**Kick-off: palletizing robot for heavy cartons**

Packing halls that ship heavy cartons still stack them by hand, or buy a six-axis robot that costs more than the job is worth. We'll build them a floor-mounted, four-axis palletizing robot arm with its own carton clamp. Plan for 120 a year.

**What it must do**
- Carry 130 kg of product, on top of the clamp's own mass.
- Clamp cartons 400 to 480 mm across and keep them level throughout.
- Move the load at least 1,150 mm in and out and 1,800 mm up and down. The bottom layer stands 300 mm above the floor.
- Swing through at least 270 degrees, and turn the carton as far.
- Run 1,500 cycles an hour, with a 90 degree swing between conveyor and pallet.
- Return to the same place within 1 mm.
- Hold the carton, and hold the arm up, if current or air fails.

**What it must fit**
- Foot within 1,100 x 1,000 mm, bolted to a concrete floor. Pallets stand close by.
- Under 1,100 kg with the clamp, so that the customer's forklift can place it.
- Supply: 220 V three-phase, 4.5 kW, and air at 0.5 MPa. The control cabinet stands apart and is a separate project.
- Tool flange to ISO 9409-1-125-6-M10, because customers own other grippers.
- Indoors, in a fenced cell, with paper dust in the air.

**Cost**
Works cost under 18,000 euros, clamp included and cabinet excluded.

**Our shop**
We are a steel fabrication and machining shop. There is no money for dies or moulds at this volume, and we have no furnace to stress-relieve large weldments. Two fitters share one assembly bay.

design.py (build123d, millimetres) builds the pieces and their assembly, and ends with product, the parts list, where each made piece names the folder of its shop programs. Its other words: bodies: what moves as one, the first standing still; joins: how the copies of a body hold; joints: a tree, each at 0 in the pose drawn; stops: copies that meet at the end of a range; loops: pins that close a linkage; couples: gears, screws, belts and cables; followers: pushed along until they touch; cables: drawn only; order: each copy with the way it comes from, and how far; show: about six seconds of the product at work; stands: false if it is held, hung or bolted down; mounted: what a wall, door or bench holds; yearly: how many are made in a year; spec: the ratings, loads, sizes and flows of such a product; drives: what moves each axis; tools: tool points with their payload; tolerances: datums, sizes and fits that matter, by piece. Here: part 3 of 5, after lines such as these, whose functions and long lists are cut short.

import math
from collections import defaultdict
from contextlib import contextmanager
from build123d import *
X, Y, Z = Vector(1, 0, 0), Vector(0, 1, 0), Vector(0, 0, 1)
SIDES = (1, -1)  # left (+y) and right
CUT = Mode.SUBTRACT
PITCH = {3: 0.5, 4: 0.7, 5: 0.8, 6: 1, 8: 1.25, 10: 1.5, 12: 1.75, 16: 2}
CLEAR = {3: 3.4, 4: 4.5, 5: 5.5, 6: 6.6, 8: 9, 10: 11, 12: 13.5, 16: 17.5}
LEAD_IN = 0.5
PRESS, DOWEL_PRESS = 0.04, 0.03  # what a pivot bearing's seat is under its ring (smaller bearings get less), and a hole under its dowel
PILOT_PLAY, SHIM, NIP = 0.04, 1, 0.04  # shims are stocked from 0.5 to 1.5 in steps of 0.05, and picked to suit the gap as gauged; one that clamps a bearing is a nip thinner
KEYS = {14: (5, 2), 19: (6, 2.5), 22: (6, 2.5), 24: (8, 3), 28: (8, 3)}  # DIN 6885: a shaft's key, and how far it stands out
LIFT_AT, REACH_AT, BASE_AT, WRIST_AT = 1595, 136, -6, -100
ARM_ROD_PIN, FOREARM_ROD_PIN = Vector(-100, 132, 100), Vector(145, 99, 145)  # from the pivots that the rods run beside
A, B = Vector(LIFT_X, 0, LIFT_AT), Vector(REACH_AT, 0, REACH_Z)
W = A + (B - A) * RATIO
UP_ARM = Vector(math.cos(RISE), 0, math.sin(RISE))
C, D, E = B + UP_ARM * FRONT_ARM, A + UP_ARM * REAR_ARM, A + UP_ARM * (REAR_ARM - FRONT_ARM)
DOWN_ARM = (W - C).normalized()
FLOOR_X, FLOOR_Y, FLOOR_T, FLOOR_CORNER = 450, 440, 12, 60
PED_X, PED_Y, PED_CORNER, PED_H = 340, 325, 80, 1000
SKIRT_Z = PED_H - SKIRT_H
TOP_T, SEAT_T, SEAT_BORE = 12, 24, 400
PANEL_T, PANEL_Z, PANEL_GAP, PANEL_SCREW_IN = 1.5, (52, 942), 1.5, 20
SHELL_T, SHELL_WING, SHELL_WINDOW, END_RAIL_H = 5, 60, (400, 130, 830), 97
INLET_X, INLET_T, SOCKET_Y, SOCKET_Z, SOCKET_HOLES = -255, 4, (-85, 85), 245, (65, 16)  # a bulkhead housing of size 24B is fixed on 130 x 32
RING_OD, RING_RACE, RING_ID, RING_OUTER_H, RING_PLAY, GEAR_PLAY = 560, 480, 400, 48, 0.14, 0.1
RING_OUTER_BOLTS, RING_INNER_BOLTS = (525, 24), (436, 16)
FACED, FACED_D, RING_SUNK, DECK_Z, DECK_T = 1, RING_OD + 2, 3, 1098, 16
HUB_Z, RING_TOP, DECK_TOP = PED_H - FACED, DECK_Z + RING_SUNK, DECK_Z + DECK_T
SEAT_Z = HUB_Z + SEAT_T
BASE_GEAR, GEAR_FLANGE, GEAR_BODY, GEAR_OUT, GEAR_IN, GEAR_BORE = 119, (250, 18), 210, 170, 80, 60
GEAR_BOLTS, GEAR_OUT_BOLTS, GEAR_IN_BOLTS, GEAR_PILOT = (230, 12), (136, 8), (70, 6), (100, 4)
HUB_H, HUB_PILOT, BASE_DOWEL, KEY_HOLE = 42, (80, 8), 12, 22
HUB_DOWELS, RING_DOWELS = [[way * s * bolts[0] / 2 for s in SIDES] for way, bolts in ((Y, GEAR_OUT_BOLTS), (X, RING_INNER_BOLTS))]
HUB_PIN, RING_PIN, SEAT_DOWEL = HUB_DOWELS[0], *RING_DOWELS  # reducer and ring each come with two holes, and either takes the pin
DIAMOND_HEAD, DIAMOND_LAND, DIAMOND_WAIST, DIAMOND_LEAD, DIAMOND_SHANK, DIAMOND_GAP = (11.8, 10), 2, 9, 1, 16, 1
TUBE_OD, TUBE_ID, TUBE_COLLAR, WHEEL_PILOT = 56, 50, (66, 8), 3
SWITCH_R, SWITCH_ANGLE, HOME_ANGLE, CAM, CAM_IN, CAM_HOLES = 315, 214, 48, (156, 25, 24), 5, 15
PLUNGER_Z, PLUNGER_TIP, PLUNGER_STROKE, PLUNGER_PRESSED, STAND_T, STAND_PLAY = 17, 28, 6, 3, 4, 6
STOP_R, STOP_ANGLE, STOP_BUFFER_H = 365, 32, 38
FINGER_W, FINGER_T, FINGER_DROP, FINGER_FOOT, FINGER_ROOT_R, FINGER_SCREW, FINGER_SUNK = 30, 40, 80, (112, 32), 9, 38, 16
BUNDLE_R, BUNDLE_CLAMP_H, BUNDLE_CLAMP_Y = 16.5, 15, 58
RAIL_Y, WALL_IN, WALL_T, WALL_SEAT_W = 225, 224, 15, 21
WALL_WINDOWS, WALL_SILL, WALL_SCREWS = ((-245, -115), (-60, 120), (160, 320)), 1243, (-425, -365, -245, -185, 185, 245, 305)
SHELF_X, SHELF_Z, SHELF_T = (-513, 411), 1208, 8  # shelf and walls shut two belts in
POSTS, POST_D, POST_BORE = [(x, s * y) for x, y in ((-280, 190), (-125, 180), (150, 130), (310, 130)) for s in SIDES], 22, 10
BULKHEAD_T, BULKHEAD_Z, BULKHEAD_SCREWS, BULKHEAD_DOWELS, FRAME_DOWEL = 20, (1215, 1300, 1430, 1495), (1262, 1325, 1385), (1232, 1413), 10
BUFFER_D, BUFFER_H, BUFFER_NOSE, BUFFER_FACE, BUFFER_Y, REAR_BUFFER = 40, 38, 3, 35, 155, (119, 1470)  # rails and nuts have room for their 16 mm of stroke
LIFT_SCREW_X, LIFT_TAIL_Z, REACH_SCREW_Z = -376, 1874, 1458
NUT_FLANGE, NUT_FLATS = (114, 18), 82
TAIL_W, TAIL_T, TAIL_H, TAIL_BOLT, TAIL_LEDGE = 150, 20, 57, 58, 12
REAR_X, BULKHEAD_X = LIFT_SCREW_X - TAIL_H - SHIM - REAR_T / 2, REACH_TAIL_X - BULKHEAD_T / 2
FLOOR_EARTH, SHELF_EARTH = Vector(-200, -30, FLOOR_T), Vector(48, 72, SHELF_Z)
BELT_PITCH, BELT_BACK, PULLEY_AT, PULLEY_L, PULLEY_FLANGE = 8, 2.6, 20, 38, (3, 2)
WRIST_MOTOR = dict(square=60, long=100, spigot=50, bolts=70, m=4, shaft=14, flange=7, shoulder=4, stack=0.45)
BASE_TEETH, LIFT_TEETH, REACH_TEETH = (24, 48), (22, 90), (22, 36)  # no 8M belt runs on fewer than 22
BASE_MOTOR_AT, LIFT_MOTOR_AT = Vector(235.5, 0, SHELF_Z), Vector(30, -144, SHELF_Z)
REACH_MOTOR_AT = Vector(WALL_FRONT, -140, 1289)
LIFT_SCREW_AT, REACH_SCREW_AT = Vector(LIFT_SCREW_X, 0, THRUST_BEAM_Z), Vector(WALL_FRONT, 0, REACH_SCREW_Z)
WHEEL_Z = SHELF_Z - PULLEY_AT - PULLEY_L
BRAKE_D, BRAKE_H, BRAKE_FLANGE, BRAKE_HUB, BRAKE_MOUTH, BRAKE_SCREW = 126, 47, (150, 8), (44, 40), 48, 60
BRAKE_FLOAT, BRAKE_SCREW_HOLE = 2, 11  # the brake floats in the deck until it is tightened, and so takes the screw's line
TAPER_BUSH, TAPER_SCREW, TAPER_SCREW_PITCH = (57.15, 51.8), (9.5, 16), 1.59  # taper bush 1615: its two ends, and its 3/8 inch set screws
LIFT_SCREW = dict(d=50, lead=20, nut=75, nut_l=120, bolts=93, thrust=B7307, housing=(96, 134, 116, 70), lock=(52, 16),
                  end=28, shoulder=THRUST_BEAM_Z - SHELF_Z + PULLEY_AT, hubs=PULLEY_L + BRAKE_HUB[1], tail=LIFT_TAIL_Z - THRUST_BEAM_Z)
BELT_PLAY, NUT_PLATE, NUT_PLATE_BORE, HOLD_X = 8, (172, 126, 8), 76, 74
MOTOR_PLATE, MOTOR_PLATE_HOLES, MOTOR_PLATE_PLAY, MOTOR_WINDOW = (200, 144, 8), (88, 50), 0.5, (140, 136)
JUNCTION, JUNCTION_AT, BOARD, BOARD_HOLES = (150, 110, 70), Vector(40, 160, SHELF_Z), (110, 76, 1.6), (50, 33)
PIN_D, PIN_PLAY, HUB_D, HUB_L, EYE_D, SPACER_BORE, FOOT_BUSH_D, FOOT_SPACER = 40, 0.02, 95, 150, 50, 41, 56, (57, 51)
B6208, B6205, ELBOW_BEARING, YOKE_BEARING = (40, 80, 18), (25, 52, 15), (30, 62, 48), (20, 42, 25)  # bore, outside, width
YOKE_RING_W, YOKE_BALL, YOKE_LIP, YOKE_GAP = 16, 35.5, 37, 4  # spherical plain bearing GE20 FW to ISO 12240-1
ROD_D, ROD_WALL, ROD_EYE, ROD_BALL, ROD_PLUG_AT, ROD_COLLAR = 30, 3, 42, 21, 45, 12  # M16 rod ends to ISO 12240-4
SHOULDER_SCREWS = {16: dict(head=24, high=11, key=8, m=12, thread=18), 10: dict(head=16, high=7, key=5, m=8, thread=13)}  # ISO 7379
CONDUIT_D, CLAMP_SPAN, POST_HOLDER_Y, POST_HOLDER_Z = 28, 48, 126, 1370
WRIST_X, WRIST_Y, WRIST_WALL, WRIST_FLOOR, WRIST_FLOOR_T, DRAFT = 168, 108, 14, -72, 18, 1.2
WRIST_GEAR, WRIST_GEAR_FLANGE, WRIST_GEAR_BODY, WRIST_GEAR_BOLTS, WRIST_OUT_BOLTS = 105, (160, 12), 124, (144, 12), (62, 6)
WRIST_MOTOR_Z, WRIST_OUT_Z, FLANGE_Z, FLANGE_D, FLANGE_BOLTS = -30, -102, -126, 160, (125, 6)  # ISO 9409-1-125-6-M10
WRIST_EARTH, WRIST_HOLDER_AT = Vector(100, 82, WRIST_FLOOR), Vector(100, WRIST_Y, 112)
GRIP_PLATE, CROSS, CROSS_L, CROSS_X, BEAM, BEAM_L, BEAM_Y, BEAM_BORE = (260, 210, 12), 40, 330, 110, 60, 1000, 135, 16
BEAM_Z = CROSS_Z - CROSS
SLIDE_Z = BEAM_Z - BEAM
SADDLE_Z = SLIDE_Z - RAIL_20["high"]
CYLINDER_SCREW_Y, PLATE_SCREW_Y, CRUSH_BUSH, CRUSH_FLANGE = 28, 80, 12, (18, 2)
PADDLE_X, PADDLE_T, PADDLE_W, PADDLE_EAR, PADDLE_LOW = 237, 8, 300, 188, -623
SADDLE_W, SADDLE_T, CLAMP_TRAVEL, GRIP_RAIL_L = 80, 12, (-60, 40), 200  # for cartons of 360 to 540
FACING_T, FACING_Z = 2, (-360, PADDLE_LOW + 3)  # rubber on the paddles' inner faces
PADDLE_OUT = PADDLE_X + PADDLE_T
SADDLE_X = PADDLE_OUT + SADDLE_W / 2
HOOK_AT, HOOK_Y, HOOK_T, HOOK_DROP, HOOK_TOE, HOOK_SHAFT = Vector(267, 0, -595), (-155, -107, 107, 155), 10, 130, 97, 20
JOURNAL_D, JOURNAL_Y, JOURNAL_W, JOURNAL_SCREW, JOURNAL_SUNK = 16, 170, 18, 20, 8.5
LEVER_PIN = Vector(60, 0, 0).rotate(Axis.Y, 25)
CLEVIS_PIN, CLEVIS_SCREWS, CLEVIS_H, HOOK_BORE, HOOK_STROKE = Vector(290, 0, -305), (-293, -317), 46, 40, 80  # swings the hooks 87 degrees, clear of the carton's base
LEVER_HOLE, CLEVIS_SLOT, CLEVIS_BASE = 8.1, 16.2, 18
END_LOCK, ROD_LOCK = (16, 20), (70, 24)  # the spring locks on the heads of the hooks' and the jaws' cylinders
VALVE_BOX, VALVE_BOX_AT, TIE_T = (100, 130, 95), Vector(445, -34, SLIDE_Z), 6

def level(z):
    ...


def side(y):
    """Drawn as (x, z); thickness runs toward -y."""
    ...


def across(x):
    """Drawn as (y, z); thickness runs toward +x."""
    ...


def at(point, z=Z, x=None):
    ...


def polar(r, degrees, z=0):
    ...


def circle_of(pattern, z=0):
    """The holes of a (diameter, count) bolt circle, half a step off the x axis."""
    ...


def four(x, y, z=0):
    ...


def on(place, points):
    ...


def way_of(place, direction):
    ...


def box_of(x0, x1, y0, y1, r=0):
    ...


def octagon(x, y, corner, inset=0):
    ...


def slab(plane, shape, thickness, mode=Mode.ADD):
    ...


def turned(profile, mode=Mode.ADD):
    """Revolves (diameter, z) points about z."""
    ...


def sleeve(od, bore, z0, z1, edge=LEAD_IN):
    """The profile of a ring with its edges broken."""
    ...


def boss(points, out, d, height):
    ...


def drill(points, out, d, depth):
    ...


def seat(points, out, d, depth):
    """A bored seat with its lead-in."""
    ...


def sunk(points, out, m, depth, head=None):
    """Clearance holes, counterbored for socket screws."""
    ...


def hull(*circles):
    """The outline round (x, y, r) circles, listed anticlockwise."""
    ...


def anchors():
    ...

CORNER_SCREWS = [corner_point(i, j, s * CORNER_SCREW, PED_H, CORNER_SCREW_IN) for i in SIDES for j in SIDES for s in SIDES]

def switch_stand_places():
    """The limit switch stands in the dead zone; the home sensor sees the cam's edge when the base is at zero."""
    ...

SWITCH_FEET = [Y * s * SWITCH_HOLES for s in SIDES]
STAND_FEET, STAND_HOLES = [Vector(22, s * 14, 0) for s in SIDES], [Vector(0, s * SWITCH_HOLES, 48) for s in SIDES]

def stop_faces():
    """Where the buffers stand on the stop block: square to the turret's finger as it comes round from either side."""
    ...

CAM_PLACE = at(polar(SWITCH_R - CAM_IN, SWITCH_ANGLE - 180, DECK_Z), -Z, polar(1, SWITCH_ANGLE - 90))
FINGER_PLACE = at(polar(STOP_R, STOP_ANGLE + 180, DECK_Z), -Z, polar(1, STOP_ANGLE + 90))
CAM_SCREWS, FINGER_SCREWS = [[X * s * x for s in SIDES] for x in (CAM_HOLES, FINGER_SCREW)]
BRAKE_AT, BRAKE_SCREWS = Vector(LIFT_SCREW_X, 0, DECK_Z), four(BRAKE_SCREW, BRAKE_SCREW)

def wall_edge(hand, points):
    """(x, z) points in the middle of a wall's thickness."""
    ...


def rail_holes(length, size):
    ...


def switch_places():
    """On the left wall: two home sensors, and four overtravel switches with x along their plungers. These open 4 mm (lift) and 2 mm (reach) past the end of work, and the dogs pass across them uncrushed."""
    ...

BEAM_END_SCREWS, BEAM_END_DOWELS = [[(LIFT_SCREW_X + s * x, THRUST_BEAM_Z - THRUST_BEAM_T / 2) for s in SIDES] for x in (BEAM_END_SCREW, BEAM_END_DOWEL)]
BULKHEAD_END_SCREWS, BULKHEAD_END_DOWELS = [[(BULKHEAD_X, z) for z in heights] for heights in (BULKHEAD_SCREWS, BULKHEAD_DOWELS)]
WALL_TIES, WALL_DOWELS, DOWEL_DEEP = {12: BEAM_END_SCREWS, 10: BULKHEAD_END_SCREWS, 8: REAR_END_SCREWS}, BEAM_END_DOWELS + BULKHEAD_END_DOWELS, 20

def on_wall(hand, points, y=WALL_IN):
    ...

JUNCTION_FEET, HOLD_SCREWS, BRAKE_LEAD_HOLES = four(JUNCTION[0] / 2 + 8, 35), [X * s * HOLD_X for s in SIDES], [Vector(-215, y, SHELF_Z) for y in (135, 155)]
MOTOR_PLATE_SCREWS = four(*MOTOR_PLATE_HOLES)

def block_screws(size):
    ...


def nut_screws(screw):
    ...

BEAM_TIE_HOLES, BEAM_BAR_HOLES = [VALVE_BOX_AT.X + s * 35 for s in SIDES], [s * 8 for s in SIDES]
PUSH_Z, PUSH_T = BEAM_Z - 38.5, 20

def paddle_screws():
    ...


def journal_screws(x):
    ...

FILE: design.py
def make_paddle():
    half, ear = PADDLE_W / 2, HOOK_AT.Z + 28
    flank = [(half, SADDLE_Z - 2, 3), (half, ear, 10), (PADDLE_EAR, ear, 4), (PADDLE_EAR, PADDLE_LOW, 4)]
    with BuildPart() as part:
        slab(across(PADDLE_X), flank + [(-y, z, r) for y, z, r in flank[::-1]], PADDLE_T)
        with Locations([at(p, -X) for p in paddle_screws()]):  # countersunk, so that the face is smooth for the carton
            Cone(CLEAR[6] / 2, 6.75, 6.75 - CLEAR[6] / 2, align=(Align.CENTER, Align.CENTER, Align.MAX), mode=CUT)
        drill(paddle_screws(), -X, CLEAR[6], PADDLE_T)
        drill(journal_screws(PADDLE_X), -X, 5, PADDLE_T)
    return part.part


def make_paddle_facing():
    half = PADDLE_W / 2 - 3
    with BuildPart() as part:
        slab(across(PADDLE_X), box_of(-half, half, *FACING_Z, 8), -FACING_T)
    return part.part


JOURNAL_H = 36


def make_journal_block():
    with BuildPart() as part:
        slab(side(JOURNAL_W / 2), box_of(PADDLE_OUT - HOOK_AT.X, PADDLE_OUT + JOURNAL_H - HOOK_AT.X, -28, 28, 2), JOURNAL_W)
        drill([Y * JOURNAL_W / 2], Y, JOURNAL_D, JOURNAL_W)
        sunk([(PADDLE_OUT + JOURNAL_H - HOOK_AT.X, 0, s * JOURNAL_SCREW) for s in SIDES], X, 5, JOURNAL_H, JOURNAL_SUNK)
    return part.part


def make_hook_shaft():
    d, step, end = JOURNAL_D - 0.08, JOURNAL_Y - 0.2, JOURNAL_Y + JOURNAL_W + 2
    half = [(0, end), (d - 1, end), (d, end - 0.5), (d, step), (HOOK_SHAFT - 1, step), (HOOK_SHAFT, step - 0.5)]
    with BuildPart() as part:
        turned(half + [(a, -z) for a, z in half[::-1]])
    return part.part


def hook(lever):
    with BuildPart() as part:
        slab(side(HOOK_T / 2), [(-11, 0), (-7, 12 - HOOK_DROP, 8), (-HOOK_TOE, 5 - HOOK_DROP, 2), (-HOOK_TOE, -HOOK_DROP, 2), (11, -HOOK_DROP, 10), (11, 0)], HOOK_T)
        boss([Y * HOOK_T / 2], -Y, 38, HOOK_T)
        if lever:
            slab(side(HOOK_T / 2), hull((0, 0, 15), (LEVER_PIN.X, LEVER_PIN.Z, 11)), HOOK_T)
            drill([LEVER_PIN + Y * HOOK_T / 2], Y, LEVER_HOLE, HOOK_T)
        drill([Y * HOOK_T / 2], Y, HOOK_SHAFT + 0.3, HOOK_T)
    return part.part


def make_hook():
    return hook(False)


def make_lever_hook():
    return hook(True)


def make_clevis():
    pin, low, high = CLEVIS_PIN, CLEVIS_PIN.Z - CLEVIS_H / 2, CLEVIS_PIN.Z + CLEVIS_H / 2
    with BuildPart() as part:
        slab(side(16), [(PADDLE_OUT, low), (PADDLE_OUT + CLEVIS_BASE, low), (pin.X + 10, pin.Z - 10, 6), (pin.X + 10, pin.Z + 10, 6), (PADDLE_OUT + CLEVIS_BASE, high), (PADDLE_OUT, high)], 32)
        slab(side(CLEVIS_SLOT / 2), box_of(PADDLE_OUT + CLEVIS_BASE, pin.X + 20, pin.Z - 40, pin.Z + 40), CLEVIS_SLOT, CUT)
        drill([pin + Y * 16], Y, 8 - DOWEL_PRESS, 32)
        drill([(PADDLE_OUT, 0, z) for z in CLEVIS_SCREWS], -X, 6, CLEVIS_BASE)
    return part.part


VALVE_BOX_FEET, TUBE_HOLE = four(28, 50), Vector(VALVE_BOX_AT.X, 72, SLIDE_Z)


def make_end_tie():
    half = VALVE_BOX[0] / 2
    with BuildPart() as part:
        slab(level(SLIDE_Z), box_of(VALVE_BOX_AT.X - half, VALVE_BOX_AT.X + half, -CROSS_L / 2, CROSS_L / 2, 4), -TIE_T)
        drill([(x, s * BEAM_Y, SLIDE_Z) for x in BEAM_TIE_HOLES for s in SIDES], Z, CLEAR[5], TIE_T)
        drill([VALVE_BOX_AT + p for p in VALVE_BOX_FEET], Z, 5, TIE_T)
        drill([TUBE_HOLE], Z, 44, TIE_T)
    return part.part


def make_sensor_board():
    with BuildPart() as part:
        slab(level(0), box_of(-BOARD[0] / 2, BOARD[0] / 2, -BOARD[1] / 2, BOARD[1] / 2), BOARD[2])
        drill(four(*BOARD_HOLES), -Z, 3.2, BOARD[2])
    return part.part


# ---- Bought parts, to their catalogue sizes

PLAIN_WASHERS = {8: (16, 8.4, 1.6), 12: (24, 13, 2.5), 20: (37, 21, 3)}
SOCKET_HEAD = {3: 5.5, 4: 7, 5: 8.5, 6: 10, 8: 13, 10: 16, 12: 18, 16: 24}
ACROSS_FLATS = {4: 7, 8: 13, 12: 18, 16: 24, 20: 30}


def hexagon(flats):
    with BuildSketch() as sketch:
        RegularPolygon(flats / 2, 6, major_radius=False)
    return sketch.sketch

def make_fastener(standard, m, length=0):
    shank = [(0, -length), (m - 1.2, -length), (m, 0.6 - length)]
    with BuildPart() as part:
        if standard == "ISO4762":
            turned([*shank, (m, 0), (SOCKET_HEAD[m], 0), (SOCKET_HEAD[m], 0.9 * m), (0.9 * SOCKET_HEAD[m], m), (0, m)])
            slab(level(m), hexagon(0.8 * m), -0.55 * m, CUT)
        elif standard == "ISO7380":
            head, high = {5: 9.5, 6: 10.5}[m], 0.55 * m
            turned([*shank, (m, 0), (head, 0), (head, 0.15 * high), (0.9 * head, 0.4 * high), (0.44 * head, high), (0, high)])
            slab(level(high), hexagon(0.62 * m), -0.35 * m, CUT)
        elif standard == "ISO10642":
            turned([*shank, (m, -0.62 * m), (2.24 * m, 0), (0, 0)])
            slab(level(0), hexagon(4), -2.5, CUT)
        elif standard == "ISO4017":
            turned([*shank, (m, 0), (0, 0)])
            slab(level(0), hexagon(ACROSS_FLATS[m]), {8: 5.3, 12: 7.5}[m])
        elif standard == "ROD":
            turned([*shank, (m, 0), (0, 0)])
        elif standard == "ISO2338":
            turned(sleeve(m, 0, 0, length, 0.8))
        elif standard == "ISO7089":
            od, bore, t = PLAIN_WASHERS[m]
            turned(sleeve(od, bore, 0, t, 0.05))
        else:
            high = {"ISO7040": {8: 6.8}, "ISO4032": {4: 3.2, 12: 10.8, 20: 18}, "ISO4035": {16: 8}}[standard][m]
            slab(level(0), hexagon(ACROSS_FLATS[m]), high)
            if standard == "ISO7040":  # the collar round its nylon ring
                turned([(0, high), (0.94 * ACROSS_FLATS[m], high), (0.8 * ACROSS_FLATS[m], high + 0.3 * m), (0, high + 0.3 * m)])
            drill([(0, 0, 0)], -Z, m, 2 * high)
    return part.part


def make_shoulder_screw(d, length):
    head, high, key, m, thread = SHOULDER_SCREWS[d].values()
    with BuildPart() as part:
        turned([(0, -length - thread), (m - 2, -length - thread), (m, 1 - length - thread), (m, -length), (d - 1, -length), (d - 2 * PIN_PLAY, 0.5 - length), (d - 2 * PIN_PLAY, 0), (head, 0), (head, high - 1), (head - 2, high), (0, high)])
        slab(level(high), hexagon(key), -0.55 * high, CUT)
    return part.part


def make_diamond_pin(long):
    """Its shank is pressed in flush. The head bears on two lands across y, and is free along x."""
    (d, high), land, waist = DIAMOND_HEAD, DIAMOND_LAND / 2, DIAMOND_WAIST / 2
    crest = math.sqrt(d**2 / 4 - land**2)
    with BuildPart() as part:
        turned([(0, -long), (DIAMOND_SHANK - 2 * LEAD_IN, -long), (DIAMOND_SHANK, LEAD_IN - long), (DIAMOND_SHANK, 0),
                (d, 0), (d, high - 2 * DIAMOND_LEAD), (d - 2 * DIAMOND_LEAD, high), (0, high)])
        for s in SIDES:
            slab(level(0), [(s * x, y) for x, y in ((waist, 0), (land, crest), (land, d), (d, d), (d, -d), (land, -d), (land, -crest))], high, CUT)
    return part.part


def make_plain_bush(bore, od, length):
    """A little shorter than the shoulder that it turns on."""
    with BuildPart() as part:
        turned(sleeve(od, bore, 0.05, length - 0.05, 0.3))
    return part.part


def threads(points, out, m, depth, male=False, pitch=None):
    return [{"male": male, "d": m, "pitch": pitch or PITCH[m], "from": list(Vector(p)), "to": list(Vector(p) - out * depth)} for p in points]


def make_bearing_ring(size, inner):
    """The outer ring is drawn with the balls or rollers and the seals."""
    bore, od, wide = size
    race, sunk_seal = round(bore + 0.32 * (od - bore), 1), 0.6
    track = [(race - deep, wide / 2 + z) for deep, z in ((0, -3), (4, -1), (4, 1), (0, 3))]
    lip = [(od - 12, wide), (od - 12, wide - sunk_seal), (race + 0.06, wide - sunk_seal), *[(d + 0.06, z) for d, z in track[::-1]], (race + 0.06, sunk_seal), (od - 12, sunk_seal), (od - 12, 0)]
    with BuildPart() as part:
        if inner:
            turned([(bore, 0), (race, 0), *track, (race, wide), (bore, wide)])
        else:
            turned([(od - 0.6, 0), (od, 0.3), (od, wide - 0.3), (od - 0.6, wide), *lip])
    return part.part


def make_yoke_bearing_ring(inner):
    bore, od, wide = YOKE_BEARING
    with BuildPart() as part:
        if inner:
            turned(sleeve(od, bore, 0, wide, 0.1))
        else:
            turned(sleeve(od, bore, (wide - YOKE_RING_W) / 2, (wide + YOKE_RING_W) / 2))
        with Locations(Z * wide / 2):
            Sphere(YOKE_BALL / 2 + (0 if inner else 0.02), mode=Mode.INTERSECT if inner else CUT)
    return part.part


def key(shaft, z0, z1):
    wide, high = KEYS[shaft]
    slab(level(z0), box_of(0, shaft / 2 + high, 0.01 - wide / 2, wide / 2 - 0.01), z1 - z0)


def keyway(shaft, z0, z1):
    wide, high = KEYS[shaft]
    slab(level(z0), box_of(0, shaft / 2 + high + 0.3, -wide / 2, wide / 2), z1 - z0, CUT)


def make_slewing_outer():
    with BuildPart() as part:
        turned([(RING_RACE + 1, -RING_OUTER_H), (RING_OD - 2, -RING_OUTER_H), (RING_OD, 1 - RING_OUTER_H), (RING_OD, -1), (RING_OD - 2, 0), (RING_RACE + 1, 0), (RING_RACE + 1, -18),
                (RING_RACE + 13, -24), (RING_RACE + 13, -30), (RING_RACE + 1, -36)])
        drill(circle_of(RING_OUTER_BOLTS), Z, CLEAR[12], RING_OUTER_H)
    return part.part


def make_slewing_inner():
    low = SEAT_Z - RING_TOP
    with BuildPart() as part:
        turned([(RING_ID, low), (RING_RACE, low), (RING_RACE, -35.6), (RING_RACE + 12.9, -29.9), (RING_RACE + 12.9, -24.1), (RING_RACE, -18.4), (RING_RACE, -10), (RING_ID, -10)])
        drill(circle_of(RING_INNER_BOLTS, low), -Z, 12, 28)
        for p in RING_DOWELS:
            seat([p + Z * low], -Z, BASE_DOWEL, 20)
    return part.part


GEAR_LOW, GEAR_TOP = HUB_Z + HUB_H - RING_TOP, WHEEL_Z + WHEEL_PILOT - RING_TOP


def make_base_reducer_case():
    flange, t = GEAR_FLANGE
    with BuildPart() as part:
        turned([(GEAR_OUT + 0.1, GEAR_LOW + 10), (GEAR_BODY, GEAR_LOW + 10), (GEAR_BODY, -t), (flange, -t), (flange, 0), (GEAR_BODY, 0), (GEAR_BODY, 26), (GEAR_BODY - 2, 27),
                (GEAR_IN + 0.1, 27), (GEAR_IN + 0.1, 17), (GEAR_OUT + 0.1, 17)])
        drill(circle_of(GEAR_BOLTS), Z, CLEAR[8], t)
    return part.part


def make_base_reducer_output():
    pilot, low = GEAR_PILOT[0] - PILOT_PLAY, GEAR_LOW - GEAR_PILOT[1]
    with BuildPart() as part:
        turned([(GEAR_BORE, low), (pilot - 1, low), (pilot, low + 0.5), (pilot, GEAR_LOW), (GEAR_OUT, GEAR_LOW), (GEAR_OUT, 16.9), (100.1, 16.9), (100.1, 8), (GEAR_IN + 0.1, 8), (GEAR_IN + 0.1, -32), (GEAR_BORE, -32)])
        drill(circle_of(GEAR_OUT_BOLTS, GEAR_LOW), -Z, 12, 20)
        seat([p + Z * GEAR_LOW for p in HUB_DOWELS], -Z, BASE_DOWEL, 14)
    return part.part


def make_base_reducer_input():
    with BuildPart() as part:
        turned(sleeve(GEAR_IN, GEAR_BORE, -31.9, GEAR_TOP))
        turned(sleeve(100, GEAR_IN - 2, 8.05, 16.95))
        drill(circle_of(GEAR_IN_BOLTS, GEAR_TOP), Z, 5, 16)
    return part.part


def make_wrist_reducer_case():
    (flange, t), body, top = WRIST_GEAR_FLANGE, WRIST_GEAR_BODY - 0.04, WRIST_MOTOR_Z
    with BuildPart() as part:
        turned([(105.1, WRIST_OUT_Z + 2), (body, WRIST_OUT_Z + 2), (body, WRIST_FLOOR - t), (flange, WRIST_FLOOR - t), (flange, WRIST_FLOOR), (body, WRIST_FLOOR), (body, top - 1), (body - 2, top),
                (WRIST_MOTOR["spigot"], top), (WRIST_MOTOR["spigot"], top - 4), (26.1, top - 4), (26.1, top - 15), (105.1, top - 15)])
        drill(circle_of(WRIST_GEAR_BOLTS, WRIST_FLOOR), Z, CLEAR[6], t)
        drill(circle_of((WRIST_MOTOR["bolts"], 4), top), Z, 4, 12)
    return part.part


def make_wrist_reducer_output():
    top = WRIST_MOTOR_Z - 15.1
    with BuildPart() as part:
        turned([(0, WRIST_OUT_Z - 4), (39.97, WRIST_OUT_Z - 4), (39.97, WRIST_OUT_Z), (105, WRIST_OUT_Z), (105, top), (40.1, top), (40.1, top - 8.1), (26.1, top - 8.1), (26.1, top - 25), (0, top - 25)])
        drill(circle_of(WRIST_OUT_BOLTS, WRIST_OUT_Z), -Z, 8, 16)
    return part.part


def make_wrist_reducer_input():
    top = WRIST_MOTOR_Z - 5
    with BuildPart() as part:
        turned([(0, top - 35), (26, top - 35), (26, top - 18.1), (40, top - 18.1), (40, top - 10.1), (26, top - 10.1), (26, top), (14, top), (14, top - 27), (0, top - 27)])
        keyway(WRIST_MOTOR["shaft"], top - 27, top)
    return part.part


def plug_points(motor):
    """The ends of the power plug and the encoder plug, on the motor's +x side."""
    small = motor["square"] < 80
    return [Vector(motor["square"] / 2 + (9 if small else 17), s * (10 if small else 17), motor["long"] * (0.75 if small else 0.62)) for s in SIDES]


def make_motor_case(motor):
    half, long, small = motor["square"] / 2, motor["long"], motor["square"] < 80
    corner = 2 * half - (motor["bolts"] / 2 - SOCKET_HEAD[motor["m"]] / 2 - 2) * math.sqrt(2)
    with BuildPart() as part:
        slab(level(0), box_of(-half, half, -half, half, 5), motor["flange"])
        slab(level(0), octagon(half, half, corner), long * 0.85)
        boss([(0, 0, 0)], Z, half * 1.5, long)  # encoder cap
        boss([(0, 0, 0)], -Z, motor["spigot"] - 0.04, 3 if small else 6)
        for p in plug_points(motor):
            d = 14 if small else 26
            boss([p], -Z if small else Z, d, 22 if small else 40)
            boss([p + Z * (-14 if small else 25)], -X, d - 4, p.X - half + 4)
        drill(circle_of((motor["bolts"], 4)), -Z, CLEAR[motor["m"]], motor["flange"])
        drill([(0, 0, -6)], -Z, motor["shaft"] + 5.05, long * (0.35 + motor["stack"]))
        drill([(0, 0, long * 0.15)], -Z, half + 1, long * motor["stack"])
    return part.part


def motor_tip(motor):
    return 1 - motor["shoulder"] - PULLEY_L


def make_motor_rotor(motor):
    d, long, small = motor["shaft"], motor["long"], motor["square"] < 80
    shoulder, tip = -motor["shoulder"], -30 if small else motor_tip(motor)
    core, z0, z1, tail = motor["square"] / 2, long * 0.15 + 0.1, long * (0.15 + motor["stack"]) - 0.1, long * (0.25 + motor["stack"])
    with BuildPart() as part:
        turned([(0, tip), (d - 1, tip), (d - 0.02, tip + 0.5), (d - 0.02, shoulder), (d + 5, shoulder), (d + 5, z0), (core, z0), (core, z1), (d + 5, z1), (d + 5, tail), (0, tail)])
        key(d, tip + 3, shoulder - 4)
        if not small:
            drill([(0, 0, tip)], -Z, 8, 20)
    return part.part


def tip_d(teeth):
    """HTD 8M: the pitch line lies 0.686 outside the tips."""
    return round(teeth * BELT_PITCH / math.pi - 1.372, 2)


def toothed_rim(teeth, flange_on_top):
    """HTD 8M grooves, round at the root and flared over rounded tips. A drive's two pulleys have one flange each, on opposite sides, so that its belt slides on."""
    r, (rise, t) = tip_d(teeth) / 2, PULLEY_FLANGE
    with BuildSketch() as groove:
        with BuildLine():
            flank = [(r - 1.25, 2.6), (r - 0.05, 3.55)]
            ThreePointArc(flank[0], (r - 3.5, 0), (flank[0][0], -flank[0][1]))
            for s in SIDES:
                RadiusArc(*[(x, s * y) for x, y in flank], -s * 1.15)
            Polyline(flank[1], (r + 1, flank[1][1]), (r + 1, -flank[1][1]), (flank[1][0], -flank[1][1]))
        make_face()
    with BuildSketch() as rim:
        Circle(r)
        with PolarLocations(0, teeth):
            add(groove.sketch, mode=CUT)
    slab(level(0), rim.sketch, PULLEY_L)
    boss([Z * (PULLEY_L - t) * flange_on_top], Z, 2 * (r + rise), t)


def make_pulley(teeth, bore, flange_on_top):
    with BuildPart() as part:
        toothed_rim(teeth, flange_on_top)
        for z, out in ((0, -Z), (PULLEY_L, Z)):
            seat([Z * z], out, bore, PULLEY_L / 2)
        keyway(bore, 0, PULLEY_L)
    return part.part


TAPER_CONE, TAPER_SCREWS = [(0, 0), (TAPER_BUSH[0], 0), (TAPER_BUSH[1], PULLEY_L), (0, PULLEY_L)], [Y * s * (TAPER_BUSH[0] / 2 - 1) for s in SIDES]


def make_lift_wheel():
    with BuildPart() as part:
        toothed_rim(LIFT_TEETH[1], False)
        turned(TAPER_CONE, CUT)
        drill(TAPER_SCREWS, -Z, TAPER_SCREW[0], TAPER_SCREW[1] + 4)
        drill(circle_of((136, 6)), -Z, 58, PULLEY_L)  # spokes
    return part.part


def make_taper_bush():
    """Two set screws, threaded in the wheel's half of their holes, push it up the taper, which shuts its slit."""
    bore = LIFT_SCREW["end"]
    with BuildPart() as part:
        turned(TAPER_CONE)
        drill(TAPER_SCREWS, -Z, TAPER_SCREW[0] + 0.3, TAPER_SCREW[1])
        for z, out in ((0, -Z), (PULLEY_L, Z)):
            seat([Z * z], out, bore, PULLEY_L / 2)
        keyway(bore, 0, PULLEY_L)
        slab(level(0), box_of(-TAPER_BUSH[0], 0, -0.75, 0.75), PULLEY_L, CUT)
    return part.part


def make_taper_screw():
    d, long = TAPER_SCREW
    with BuildPart() as part:
        turned(sleeve(d, 0, 0, long))
        slab(level(0), hexagon(d / 2), d / 2, CUT)
    return part.part


def make_base_wheel():
    with BuildPart() as part:
        toothed_rim(BASE_TEETH[1], False)
        drill([(0, 0, 0)], -Z, GEAR_BORE, PULLEY_L)
        seat([(0, 0, 0)], -Z, GEAR_IN + PILOT_PLAY, WHEEL_PILOT)
        drill(circle_of(GEAR_IN_BOLTS), -Z, CLEAR[5], PULLEY_L)
    return part.part


BRAKE_HUB_Z = WHEEL_Z - DECK_Z - BRAKE_HUB[1]


def make_brake_case():
    (square, t), hub = BRAKE_FLANGE, BRAKE_HUB[0] + 0.1
    with BuildPart() as part:
        slab(level(0), box_of(-square / 2, square / 2, -square / 2, square / 2, 12), -t)
        boss([(0, 0, 0)], Z, BRAKE_D, BRAKE_H)
        turned([(0, -t), (BRAKE_MOUTH, -t), (BRAKE_MOUTH, BRAKE_HUB_Z), (hub, BRAKE_HUB_Z), (hub, 23.9), (104, 23.9), (104, 32.1), (hub, 32.1), (hub, BRAKE_H), (0, BRAKE_H)], CUT)
        drill(BRAKE_SCREWS, Z, BRAKE_SCREW_HOLE, t)
    return part.part


def make_brake_hub():
    (d, long), low = BRAKE_HUB, BRAKE_HUB_Z
    with BuildPart() as part:
        turned(sleeve(d, LIFT_SCREW["end"], low, low + long))
        turned(sleeve(102, d - 2, 24, 32))  # friction disc
        keyway(LIFT_SCREW["end"], low, low + long)
    return part.part


def make_brake_plug():
    with BuildPart() as part:
        turned([(0, -2), (BRAKE_MOUTH + 6, -2), (BRAKE_MOUTH + 6, 0), (BRAKE_MOUTH + PRESS, 0), (BRAKE_MOUTH + PRESS, 7), (BRAKE_MOUTH - 4, 8), (BRAKE_MOUTH - 4, 0), (0, 0)])
    return part.part


def make_belt(teeth, centres, width):
    """Drawn without its teeth"""
    small, large = (tip_d(n) / 2 + 0.02 for n in teeth)
    with BuildPart() as part:
        for grow, mode in ((BELT_BACK, Mode.ADD), (0, CUT)):
            slab(level((PULLEY_L - width) / 2), hull((0, 0, small + grow), (centres, 0, large + grow)), width, mode)
    return part.part


def rail_section(size, gap=0):
    half, waist, h = size["w"] / 2 + gap, 0.36 * size["w"] + gap, size["h"]
    flank = [(half, 0), (half, 0.35 * h + gap), (waist, 0.5 * h + gap), (waist, 0.62 * h - gap), (half, 0.76 * h - gap), (half, h + gap)]
    return flank + [(-y, z) for y, z in flank[::-1]]


def make_rail(size, length):
    with BuildPart() as part:
        slab(across(-length / 2), rail_section(size), length)
        sunk([(x, 0, size["h"]) for x in rail_holes(length, size)], Z, size["m"], size["h"], size["sunk"])
    return part.part


def make_block(size):
    half, long, high = size["wide"] / 2, size["long"], size["high"]
    with BuildPart() as part:
        slab(across(-0.38 * long), box_of(-half, half, 0.14 * high, high), 0.76 * long)
        slab(across(-long / 2), box_of(1 - half, half - 1, 0.14 * high, high - 1.5, 2), long)  # end caps with wipers
        slab(across(-long / 2), rail_section(size, 0.03), long, CUT)
        drill(block_screws(size), Z, size["m"], size["m"] + 4)
    return part.part


def screw_tip(screw):
    return 1 - screw["shoulder"] - screw["hubs"]


def make_ball_screw(screw):
    """Its ends are machined to drawing; the ball track is left plain"""
    d, end, tail, tip, (journal, _, wide), neck = screw["d"], screw["end"] - 0.02, screw["tail"], screw_tip(screw), screw["thrust"], screw["lock"][1] + 2
    seat_at, small = tail + (TAIL_T - B6205[2]) / 2, B6205[0] + PRESS / 4
    with BuildPart() as part:
        turned([(0, tip), (end - 1, tip), (end, tip + 0.5), (end, -screw["shoulder"]), (journal - 2, -screw["shoulder"]), (journal - 2, -neck), (journal, -neck), (journal, 2 * wide), (journal + 8, 2 * wide),
                (journal + 8, 2 * wide + 8), (d, 2 * wide + 10), (d, tail - 3), (32, tail - 1), (32, seat_at), (small, seat_at), (small, tail + TAIL_T - 1), (B6205[0] - 2, tail + TAIL_T), (0, tail + TAIL_T)])
        key(screw["end"], tip + 3, -screw["shoulder"] - 4)
        drill([(0, 0, tip)], -Z, 8, 20)
    return part.part


def make_ball_nut(screw):
    flange, t = NUT_FLANGE
    with BuildPart() as part:
        boss([(0, 0, 0)], Z, flange, t)
        slab(level(0), box_of(-flange, flange, -NUT_FLATS / 2, NUT_FLATS / 2), t, Mode.INTERSECT)
        boss([(0, 0, 0)], -Z, screw["nut"] - 0.04, screw["nut_l"] - t)
        drill([(0, 0, t)], Z, screw["d"] + 0.1, screw["nut_l"])
        sunk([p + Z * t for p in nut_screws(screw)], Z, 10, t)
    return part.part


def make_lock_nut(screw):
    (od, long), bore = screw["lock"], screw["thrust"][0]
    with BuildPart() as part:
        turned([(bore, -long), (od - 2, -long), (od, 1 - long), (od, -2), (bore + 9, 0), (bore, 0)])
        drill(circle_of((od + 1, 4)), Z, 5, long)
    return part.part


def make_buffer(d, high, nose):
    with BuildPart() as part:
        turned([(0, -12), (8, -12), (8, 0), (d, 0), (d, high - nose), (BUFFER_FACE, high), (0, high)])
    return part.part


def make_limit_switch():
    with BuildPart() as part:
        slab(level(0), box_of(-28, 14, -15, 15, 2), 25)
        drill([(14, 0, PLUNGER_Z)], X, 9.05, 10)
        drill([(6, 0, PLUNGER_Z)], X, 11.1, 2 + PLUNGER_STROKE)
        drill(SWITCH_FEET, -Z, CLEAR[4], 25)
    return part.part


def make_switch_plunger():
    with BuildPart() as part:
        boss([(4, 0, PLUNGER_Z)], X, 11, 2)
        boss([(4, 0, PLUNGER_Z)], X, 9, PLUNGER_TIP - 4)
        chamfer(part.edges().sort_by(Axis.X)[-1], 2)
    return part.part


def make_home_sensor():
    with BuildPart() as part:
        slab(level(0), box_of(-8, 20, -15, 15, 2), 12)
        sunk([p + Z * 12 for p in SWITCH_FEET], Z, 4, 12)
    return part.part


def make_rod_end():
    with BuildPart() as part:
        boss([(0, 0, -7.5)], Z, ROD_EYE, 15)
        boss([(18, 0, 0)], X, 16, 48)
        Sphere(14.33, mode=CUT)
    return part.part


def make_rod_ball():
    with BuildPart() as part:
        Sphere(14.3)
        slab(level(-ROD_BALL / 2), box_of(-20, 20, -20, 20), ROD_BALL, Mode.INTERSECT)
        drill([(0, 0, 20)], Z, 16, 40)
    return part.part


def make_conduit_clamp():
    with BuildPart() as part:
        slab(level(-10), hull((0, 0, 17.4), (CLAMP_SPAN, 0, 17.4)), 20)
        slab(level(-10), box_of(-24, 0, -5, 5), 20)
        drill([(0, 0, 10)], Z, ROD_D, 20)
        drill([(CLAMP_SPAN, 0, 10)], Z, CONDUIT_D + 2, 20)
    return part.part


LANES = {name: (polar(r, a), d) for name, r, a, d in (  # each cable's place in the tube of the base axis, and its diameter
    ("base power", BUNDLE_R, -10, 11), ("base encoder", BUNDLE_R, 35, 7), ("earth", 21, 57, 4), ("trunk", BUNDLE_R, 80, 8), ("air", BUNDLE_R, 125, 8), ("arm", BUNDLE_R, 170, 12),
    ("lift power", BUNDLE_R, 215, 11), ("lift encoder", BUNDLE_R, 260, 7), ("reach power", BUNDLE_R, 305, 11),
    ("reach encoder", 5, 305, 7), ("screw brake", 5, 185, 7), ("screw encoder", 5, 65, 7))}


def make_cable_clamp():
    with BuildPart() as part:
        slab(level(0), hull((0, -BUNDLE_CLAMP_Y, 9), (0, 0, 52)), BUNDLE_CLAMP_H)
        slab(level(0), hull((0, 0, 52), (0, BUNDLE_CLAMP_Y, 9)), BUNDLE_CLAMP_H)
        drill([(0, s * BUNDLE_CLAMP_Y, 0) for s in SIDES], -Z, CLEAR[5], BUNDLE_CLAMP_H)
        for lane, d in LANES.values():
            drill([lane], -Z, d + 0.3, BUNDLE_CLAMP_H)
    return part.part


LUG_T, LUG_END = 1.5, Vector(20, 0, 3)


def make_earth_lug():
    with BuildPart() as part:
        slab(level(0), hull((0, 0, 6), (12, 0, 2)), LUG_T)
        boss([LUG_END], -X, 5.5, 9)
        drill([(0, 0, 0)], -Z, 6.4, LUG_T)
    return part.part


HOLDER_EYE = Vector(27, 0, 32)


def make_conduit_holder():
    with BuildPart() as part:
        slab(across(0), box_of(-13, 13, -12, HOLDER_EYE.Z + 10, 4), 6)
        slab(level(HOLDER_EYE.Z - 10), hull((12, 0, 11), (HOLDER_EYE.X, 0, CONDUIT_D / 2 + 6)), 20)
        drill([HOLDER_EYE + Z * 10], Z, CONDUIT_D + 2, 20)
        drill([(6, 0, 0)], X, CLEAR[6], 6)
    return part.part


PLUG_Z, PLUG_CONTACTS = (-10, 70), {"arm": 5, "air": -7}


def make_arm_plug():
    """Both halves of the connector at the foot of the arm's conduit; a pipe clamp holds it."""
    (low, high), d, ring_at = PLUG_Z, CONDUIT_D + 2, HOLDER_EYE.Z + 10
    with BuildPart() as part:
        turned([(0, low), (d - 3, low), (d, low + 2), (d, ring_at), (d + 8, ring_at), (d + 8, ring_at + 14), (d + 2, ring_at + 16), (d + 2, high), (0, high)])
        for name, y in PLUG_CONTACTS.items():
            drill([(0, y, high)], Z, LANES[name][1] + 0.3, high - low)
    return part.part


def make_socket():
    """Housing, insert and mated hood of a size 24B connector."""
    with BuildPart() as part:
        slab(across(0), box_of(-71, 71, -23, 23, 4), -5)
        slab(across(-5), box_of(-59, 59, -21, 21, 6), -62)
        slab(across(0), box_of(-54, 54, -17, 17, 3), 18)
        drill([(0, p.X, p.Y) for p in four(*SOCKET_HOLES)], X, CLEAR[4], 5)
    return part.part


def make_air_bulkhead():
    with BuildPart() as part:
        turned([(8, -28), (22, -28), (22, -INLET_T), (16, -INLET_T), (16, 22), (8, 22)])
    return part.part


def lid_screws(size, lid=0):
    return four(size[0] / 2 - 7, size[1] / 2 - 7, size[2] - 2 + lid)


def enclosure(size):
    x, y, high = size[0] / 2, size[1] / 2, size[2] - 2
    slab(level(0), box_of(-x, x, -y, y, 4), high)
    slab(level(2), box_of(1.5 - x, x - 1.5, 1.5 - y, y - 1.5, 3), high, CUT)
    boss(lid_screws(size), -Z, 13, 14)
    drill(lid_screws(size), Z, 4, 12)


def make_lid(size, holes):
    with BuildPart() as part:
        slab(level(size[2]), box_of(-size[0] / 2, size[0] / 2, -size[1] / 2, size[1] / 2, 4), -2)
        drill(lid_screws(size, 2), Z, CLEAR[4], 2)
        for x, y, d in holes:  # glands
            boss([(x, y, size[2])], Z, d + 7, 12)
            drill([(x, y, size[2] + 12)], Z, d + 1, 14)
    return part.part


BOARD_Z = 10
SENSOR_GLANDS, TRUNK_GLAND, LOOP_GLAND = [(-40 + 16 * k, 27, 4) for k in range(6)], (0, -27, 8), (0, 38, CONDUIT_D)


def make_junction_box():
    with BuildPart() as part:
        enclosure(JUNCTION)
        slab(level(0), box_of(-JUNCTION[0] / 2 - 15, JUNCTION[0] / 2 + 15, -45, 45, 4), 2)
        boss(four(*BOARD_HOLES), Z, 7, BOARD_Z)
        drill(four(*BOARD_HOLES, BOARD_Z), Z, 3, 8)
        drill(JUNCTION_FEET, -Z, CLEAR[5], 2)
    return part.part


VALVE, VALVE_Y, VALVE_SCREW, VALVE_Z = (-32, 40, 11, 35), (-34, 34), 22, 12
CLAMP_PORTS, LOCK_PORTS = [[Vector(-VALVE_BOX[0] / 2, VALVE_Y[0] + s * 6, z) for s in SIDES for z in heights] for heights in ((18, 32), (43,))]
HOOK_PORTS, SENSOR_PORT = [Vector(x, VALVE_BOX[1] / 2, 40) for x in (-13.5, -4.5, 4.5, 13.5)], Vector(-VALVE_BOX[0] / 2, 52, 62)


def make_valve_box():
    with BuildPart() as part:
        enclosure(VALVE_BOX)
        feet = [(s * VALVE_SCREW, y, VALVE_Z) for s in SIDES for y in VALVE_Y]
        boss(feet, -Z, 10, VALVE_Z)
        drill(feet, Z, 4, 10)
        drill(VALVE_BOX_FEET, -Z, CLEAR[5], 2)
        drill([*CLAMP_PORTS, *LOCK_PORTS, SENSOR_PORT], -X, 7, 2)
        drill(HOOK_PORTS, Y, 7, 2)
        drill([(0, -VALVE_BOX[1] / 2, 20)], -Y, 9, 2)  # lets the valves' exhaust out
    return part.part


def make_valve():
    rear, front, half, high = VALVE
    with BuildPart() as part:
        slab(level(0), box_of(rear, front, -half, half, 2), high)
        boss([(0, 0, high)], Z, 20, 28)  # both coils, under one plug
        drill([(s * VALVE_SCREW, 0, 0) for s in SIDES], -Z, CLEAR[4], high)
    return part.part


BARREL_X, PISTON_X = (16, 184), (88, 118)

def make_clamp_barrel():
    half, lock, long = BEAM_Z - PUSH_Z, ROD_LOCK[0] / 2, ROD_LOCK[1]
    with BuildPart() as part:
        slab(across(BARREL_X[0]), box_of(-half, half, PUSH_Z - half, BEAM_Z, 4), BARREL_X[1] - BARREL_X[0])
        slab(across(BARREL_X[1]), box_of(-lock, lock, PUSH_Z - lock, PUSH_Z + lock, 6), long)  # rod lock
        drill([(PISTON_X[0] + CLAMP_TRAVEL[0], 0, PUSH_Z)], -X, 63, PISTON_X[1] - PISTON_X[0] + CLAMP_TRAVEL[1] - CLAMP_TRAVEL[0])
        drill([(BARREL_X[1] + long, 0, PUSH_Z)], X, 20.05, 40 + long)
        drill([(CROSS_X, s * CYLINDER_SCREW_Y, BEAM_Z) for s in SIDES], Z, 8, 16)
    return part.part


def make_clamp_piston():
    end = SADDLE_X - PUSH_T / 2
    with BuildPart() as part:
        boss([(PISTON_X[0], 0, PUSH_Z)], X, 62.9, PISTON_X[1] - PISTON_X[0])
        boss([(PISTON_X[0], 0, PUSH_Z)], X, 20, end - PISTON_X[0])
        drill([(end, 0, PUSH_Z)], X, 10, 20)
    return part.part


HOOK_RAM, HOOK_PISTON_Z, HOOK_BARREL_L = HOOK_AT + LEVER_PIN - CLEVIS_PIN, (122, 142), 160


def make_hook_barrel():
    (low, high), od, top = HOOK_PISTON_Z, HOOK_BORE + 4, HOOK_BARREL_L
    with BuildPart() as part:
        slab(side(8), hull((0, 0, 9), (0, 28, 9)), 16)
        turned([(0, 28), (od, 28), (od, high), (od + 6, high), (od + 6, top), (16.05, top), (16.05, high), (HOOK_BORE, high), (HOOK_BORE, low - HOOK_STROKE), (0, low - HOOK_STROKE)])
        boss([(0, HOOK_BORE / 2, (high + top) / 2)], Y, *END_LOCK)  # end lock
        drill([Y * 8], Y, 8.08, 16)
    return part.part


def make_hook_piston():
    (low, high), end = HOOK_PISTON_Z, HOOK_RAM.length
    with BuildPart() as part:
        turned([(0, low), (HOOK_BORE - 0.1, low), (HOOK_BORE - 0.1, high), (16, high), (16, end - 32), (0, end - 32)])
        slab(side(10), box_of(-9, 9, end - 38, end + 10, 4), 20)  # fork
        slab(side(5.1), box_of(-10, 10, end - 25, end + 11), 10.2, CUT)
        drill([(0, 10, end)], Y, 8 - DOWEL_PRESS, 20)
    return part.part


# ---- Where each copy goes, on which body, and in which order

# Screws and plain nuts go in with medium thread locker; the earth screws go in dry, on toothed washers.
PLACES, BODIES, FASTENERS, JOINS, STEPS = defaultdict(list), defaultdict(list), {}, [], [[]]
FASTENER_NAMES = {"ISO4762": "Cap screw", "ISO7380": "Button screw", "ISO10642": "Countersunk screw", "ISO4017": "Hexagon bolt", "ROD": "Stud", "ISO4032": "Nut", "ISO4035": "Thin nut", "ISO7040": "Nylon-insert nut", "ISO7089": "Washer", "ISO2338": "Dowel pin"}


def copy_of(piece, body, place):
    PLACES[piece].append(place)
    BODIES[body].append(name := f"{piece}-{len(PLACES[piece])}")
    return name


def step(names, way=None, travel=0, **more):
    STEPS[-1].append({"put": list(names), **({"from": [round(v, 6) for v in Vector(way).normalized()], "travel": travel} if way else {}), **more})


def put(piece, body, place=Location(), way=None, travel=100, **more):
    step([name := copy_of(piece, body, place)], way, travel, **more)
    return name


def unit(parts, place, way=None, travel=100):
    """The (piece, body) parts of one bought unit."""
    step(names := [copy_of(piece, body, place) for piece, body in parts], way, travel)
    return names


@contextmanager
def group(name, way=None, travel=100, **more):
    STEPS.append([])
    yield
    steps = STEPS.pop()
    STEPS[-1].append({"group": name, "steps": steps})
    step(["@" + name], way, travel, **more)


def route(*moves):
    return {"path": [[round(v, 4) for v in move] for move in moves]}


def fasten(m, length, body, points, out, place=Location(), standard="ISO4762", lead=None, then=(), name=None):
    """lead and then: the way out of a closed room, first along the axis."""
    size = f"{m}x{length}" if standard == "ISO2338" else f"M{m}x{length}" if length else f"M{m}"
    piece, out = name or f"{FASTENER_NAMES[standard]} {size}", way_of(place, out)
    FASTENERS[piece] = (f"{standard} {size}", standard, m, length)
    names = [copy_of(piece, body, at(p, out)) for p in on(place, points)]
    step(names, **route(out * lead, *then)) if then else step(names, out, (length or 3 * m) + 3)
    return names


def join(kind, name, *others):
    JOINS.extend([name, other, kind] for other in others)


def bearing(kind, outer_body, inner_body, housing, place, way, travel=40):
    outer, inner = unit([(f"{kind} outer ring", outer_body), (f"{kind} inner ring", inner_body)], place, way, travel)
    if housing:
        join("press", outer, housing)
    return outer, inner


def switch(piece, body, place, way, travel=100, plunger_body=None):
    unit([(piece, body), *[("Switch plunger", plunger_body or body)] * (piece == "Limit switch")], place, way, travel)


def earth(body, place, **way):
    put("Earth lug", body, place, **route(way_of(place, Z) * way.get("lead", 30), *way.get("then", ())))
    fasten(6, 12, body, [Z * LUG_T], Z, place, name="Earth screw", **way)


def through_profile(length, points, out, place):
    step([copy_of("Crush bush", "gripper", place * at(p, out)) for p in points], way_of(place, out), CROSS + 3)
    fasten(8, length, "gripper", [Vector(p) + out * CRUSH_FLANGE[1] for p in points], out, place)


def turn(degrees):
    return Rot(0, 0, degrees)


PEDESTAL = turn(-BASE_AT)
LIFT, REACH = Pos(A), Pos(B)
FRONT, REAR, FORE, LOWER = [at(p, d.cross(Y), d) for p, d in ((B, UP_ARM), (A, UP_ARM), (C, DOWN_ARM), (E, DOWN_ARM))]
WRIST = Pos(W + X * WRIST_X)
GRIPPER = WRIST * turn(WRIST_AT)
JAWS = {"near": GRIPPER, "far": GRIPPER * turn(180)}
ARM_ROD = at(B + ARM_ROD_PIN, UP_ARM.cross(Y), UP_ARM)
FOREARM_ROD = at(C + FOREARM_ROD_PIN, DOWN_ARM.cross(Y), DOWN_ARM)
BASE_MOTOR_PLACE, LIFT_MOTOR_PLACE, REACH_MOTOR_PLACE = at(BASE_MOTOR_AT, Z, -X), at(LIFT_MOTOR_AT - Z * SHELF_T, Z, Y), at(REACH_MOTOR_AT, -X, Z)
LIFT_SCREW_PLACE, REACH_SCREW_PLACE, LIFT_WHEEL_PLACE = at(LIFT_SCREW_AT, Z, X), at(REACH_SCREW_AT, -X, Y), Pos(LIFT_SCREW_X, 0, WHEEL_Z)
WRIST_MOTOR_PLACE = WRIST * Pos(0, 0, WRIST_MOTOR_Z)
CLAMPS = {"arm rod": (ARM_ROD, Z, (400, 650, 930)), "forearm rod": (FOREARM_ROD, Y, (320, 980))}
EARTHS = {"pedestal": PEDESTAL * Pos(FLOOR_EARTH), "turret": Pos(SHELF_EARTH), "wrist": at(W + WRIST_EARTH, -Z, Y)}
POST_HOLDER = at((BULKHEAD_X - BULKHEAD_T / 2, POST_HOLDER_Y, POST_HOLDER_Z), Z, -X)
STOP_BLOCK_PLACE = PEDESTAL * Pos(0, 0, PED_H) * turn(STOP_ANGLE)
SWITCH_KINDS = (("Limit switch", 25, 35), ("Home sensor", 7, 16))  # each with its thickness under the screws' heads, and their length


def build_pedestal():
    body, p = "pedestal", PEDESTAL
    with group("pedestal frame"):  # MAG welded, then faced and tapped
        floor = put("Floor plate", body, p)
        join("weld", put("Socket plate", body, p * Pos(INLET_X, 0, 0), Z), floor)
        shells = [put("Pedestal shell", body, p * turn(a), Z, 50) for a in (0, 180)]
        join("weld", floor, *shells)
        for a in (0, 180):
            for z in (FLOOR_T, SKIRT_Z - END_RAIL_H):
                join("weld", put("End rail", body, p * turn(a) * Pos(PED_X - PANEL_T, 0, z), way_of(p * turn(a), X)), *shells, *[floor] * (z == FLOOR_T))
        line, skirts = octagon(PED_X, PED_Y, PED_CORNER), []
        for k, (a, b) in enumerate(zip(line, line[1:] + line[:1])):
            a, b = Vector(*a, SKIRT_Z), Vector(*b, SKIRT_Z)
            skirts.append(put(("End skirt", "Corner skirt", "Side skirt", "Corner skirt")[k % 4], body, p * at((a + b) / 2, Z, b - a), Z))
            join("weld", skirts[-1], *shells if k % 4 == 0 else [shells[k > 4]])
        top = put("Top plate", body, p, Z)
        for a, b in zip(skirts, skirts[1:] + skirts[:1]):
            join("weld", a, b, top)
        join("weld", put("Stop block", body, STOP_BLOCK_PLACE, Z), top)
    fasten(10, 16, body, CORNER_SCREWS, Z, p)
    for place in stop_faces():
        put("Crush buffer", body, STOP_BLOCK_PLACE * place, way_of(STOP_BLOCK_PLACE * place, Z), 20)
    earth(body, EARTHS[body], lead=300, then=[way_of(p, X) * 700])
    put("Hub shim", body, p * Pos(0, 0, HUB_Z), Z)
    base = p * Pos(0, 0, HUB_Z)
    for piece, pin, point, faces in (("Seat ring", "Ring diamond pin", RING_PIN, (SEAT_T, 0)), ("Torque hub", "Hub diamond pin", HUB_PIN, (HUB_H, SHIM))):
        with group(piece.lower(), Z):
            host = put(piece, body, base)
            for z, out in zip(faces, (Z, -Z)):  # each pin's relief points along the radius
                join("press", host, put(pin, body, base * at(point + Z * z, out, point), out, 25))
            if piece == "Seat ring":
                join("press", host, *fasten(BASE_DOWEL, 30, body, [SEAT_DOWEL + Z * (30 - DIAMOND_HEAD[1])], -Z, base, "ISO2338"))
    fasten(20, 70, body, [a + Z * 70 for a in anchors()], Z, p, "ROD")  # the anchors go on 170 mm into the concrete
    fasten(20, 0, body, [a + Z * FLOOR_T for a in anchors()], Z, p, "ISO7089")
    fasten(20, 0, body, [a + Z * (FLOOR_T + 3) for a in anchors()], Z, p, "ISO4032")
    for y in SOCKET_Y:
        place = p * Pos(INLET_X - INLET_T, y, SOCKET_Z)
        put("Socket", body, place, way_of(p, -X), 200)
        fasten(4, 10, body, [(-5, q.X, q.Y) for q in four(*SOCKET_HOLES)], -X, place)
    put("Air bulkhead", body, p * at((INLET_X, 0, SOCKET_Z - 50), X), way_of(p, -X), 200)
    fasten(16, 0, body, [(INLET_X, 0, SOCKET_Z - 50)], X, p, "ISO4035")  # the fitting's own nut is M16 x 1
    for place, (piece, thick, length) in zip(switch_stand_places(), SWITCH_KINDS):
        with group(piece.lower() + " stand", Z):
            put("Switch stand", body, p * place)
            switch(piece, body, p * place * at((0, 0, STAND_HOLES[0].Z), -X, Z), way_of(p * place, -X), plunger_body="plunger 1")
            fasten(4, length, body, [q - X * thick for q in STAND_HOLES], -X, p * place)
            fasten(4, 0, body, [q + X * STAND_T for q in STAND_HOLES], X, p * place, "ISO4032")
        fasten(6, 16, body, [q + Z * STAND_T for q in STAND_FEET], Z, p * place)
    put("Cable tube", body, p * Pos(0, 0, HUB_Z), Z, 50)


def tie_walls(m, length):
    for hand in SIDES:
        fasten(m, length, "turret", on_wall(hand, WALL_TIES[m], WALL_IN + WALL_T), hand * Y)


def build_frame():
    """Setting pins in the dowels' pilot holes hold thrust beam and bulkhead. The beam is dialled square to the lift rails' seats, and the screws are tightened, those in the walls' feet last.
    Then each hole is drilled out and reamed through wall and cross member together, and takes its dowel."""
    body = "turret"
    for name in ("Left", "Right"):
        put(f"{name} wall", body, way=Z)
    fasten(8, 35, body, [p for hand in SIDES for p in wall_edge(hand, [(x, DECK_Z) for x in WALL_SCREWS])], -Z)
    members = [put(piece, body, way=Z, travel=850) for piece in ("Thrust beam", "Bulkhead")]
    tie_walls(12, 40)
    tie_walls(10, 35)
    for hand in SIDES:
        for member, points in zip(members, (BEAM_END_DOWELS, BULKHEAD_END_DOWELS)):
            join("press", member, *fasten(FRAME_DOWEL, 30, body, on_wall(hand, points, WALL_IN + WALL_T - 30), hand * Y, standard="ISO2338"))


def fit_belt(piece, motor, wheel, out, way):
    """It slides onto the driven pulley. The motor, set in along its slots, brings its own pulley into the loop, and is then drawn back to tension it."""
    put(piece, "turret", at(motor - out * (PULLEY_AT + PULLEY_L), out, wheel - motor), way, 60)


def build_deck():
    body, deck, fixed = "turret", Pos(0, 0, RING_TOP), PEDESTAL * Pos(0, 0, RING_TOP)
    put("Deck", body)
    unit([("Slewing ring outer", body)], deck, -Z)
    STEPS[-1][-1]["put"].append(copy_of("Slewing ring inner", "pedestal", fixed))
    fasten(12, 60, body, circle_of(RING_OUTER_BOLTS, -RING_OUTER_H), -Z, deck)
    step([copy_of("Base reducer case", body, deck), copy_of("Base reducer output", "pedestal", fixed), copy_of("Base reducer input", "base input", deck)], -Z, 150)
    fasten(8, 30, body, circle_of(GEAR_BOLTS, -GEAR_FLANGE[1]), -Z, deck)
    put("Base dog", body, CAM_PLACE, -Z)
    fasten(5, 30, body, [p + Z * (CAM[1] - 6) for p in CAM_SCREWS], Z, CAM_PLACE)
    put("Stop finger", body, FINGER_PLACE, -Z)
    fasten(16, 30, body, [p + Z * (FINGER_FOOT[1] - FINGER_SUNK) for p in FINGER_SCREWS], Z, FINGER_PLACE)
    put("Base wheel", "base input", Pos(0, 0, WHEEL_Z), Z)
    fasten(5, 45, "base input", circle_of(GEAR_IN_BOLTS, WHEEL_Z + PULLEY_L), Z)
    put("Lift wheel", "lift screw", LIFT_WHEEL_PLACE, Z)  # on a setting stand that comes up through the brake's hole
    fit_belt("Base belt", BASE_MOTOR_AT, Z * SHELF_Z, Z, Z)
    fit_belt("Lift belt", LIFT_MOTOR_AT, Vector(LIFT_SCREW_X, 0, SHELF_Z), Z, Z)
    step([copy_of("Shelf post", body, Pos(x, y, DECK_TOP)) for x, y in POSTS], Z, 100)
    with group("shelf", Z):
        put("Shelf", body)
        for piece, size, centre, screws in (("Nut plate", NUT_PLATE, BASE_MOTOR_AT, HOLD_SCREWS), ("Lift motor plate", MOTOR_PLATE, LIFT_MOTOR_AT, MOTOR_PLATE_SCREWS)):
            put(piece, body, Pos(centre - Z * (SHELF_T + size[2])), -Z, 20)
            fasten(8, 16, body, [centre + p for p in screws], Z)
    fasten(8, 110, body, [(x, y, SHELF_Z) for x, y in POSTS], Z)


def fit_electrics():
    body, box = "turret", Pos(JUNCTION_AT)
    put("Cable clamp", body, Pos(0, 0, SHELF_Z), Z, 800)
    fasten(5, 25, body, [(0, s * BUNDLE_CLAMP_Y, SHELF_Z + BUNDLE_CLAMP_H) for s in SIDES], Z)
    earth(body, EARTHS[body], lead=800)
    with group("junction box", Z, 900):
        put("Junction box", body, box)
        put("Sensor board", body, box * Pos(0, 0, BOARD_Z), Z)
        fasten(3, 8, body, four(*BOARD_HOLES, BOARD_Z + BOARD[2]), Z, box)
        put("Junction box lid", body, box, Z)
        fasten(4, 10, body, lid_screws(JUNCTION, 2), Z, box)
    fasten(5, 10, body, [q + Z * 2 for q in JUNCTION_FEET], Z, box)
    holder = put("Plug clamp", body, POST_HOLDER, Z, 700)
    fasten(6, 16, body, [X * 6], X, POST_HOLDER, lead=60, then=[Z * 700])
    join("clamp", holder, put("Arm plug", body, POST_HOLDER * Pos(HOLDER_EYE.X, 0, 0), Z, 700))
    for places, (piece, thick, length) in zip(switch_places(), SWITCH_KINDS):
        for k, place in enumerate(places, 2):
            switch(piece, body, place, -Y, 40, f"plunger {k}")
            fasten(4, length, body, [q + Z * thick for q in SWITCH_FEET], Z, place, lead=75, then=[Z * 700])
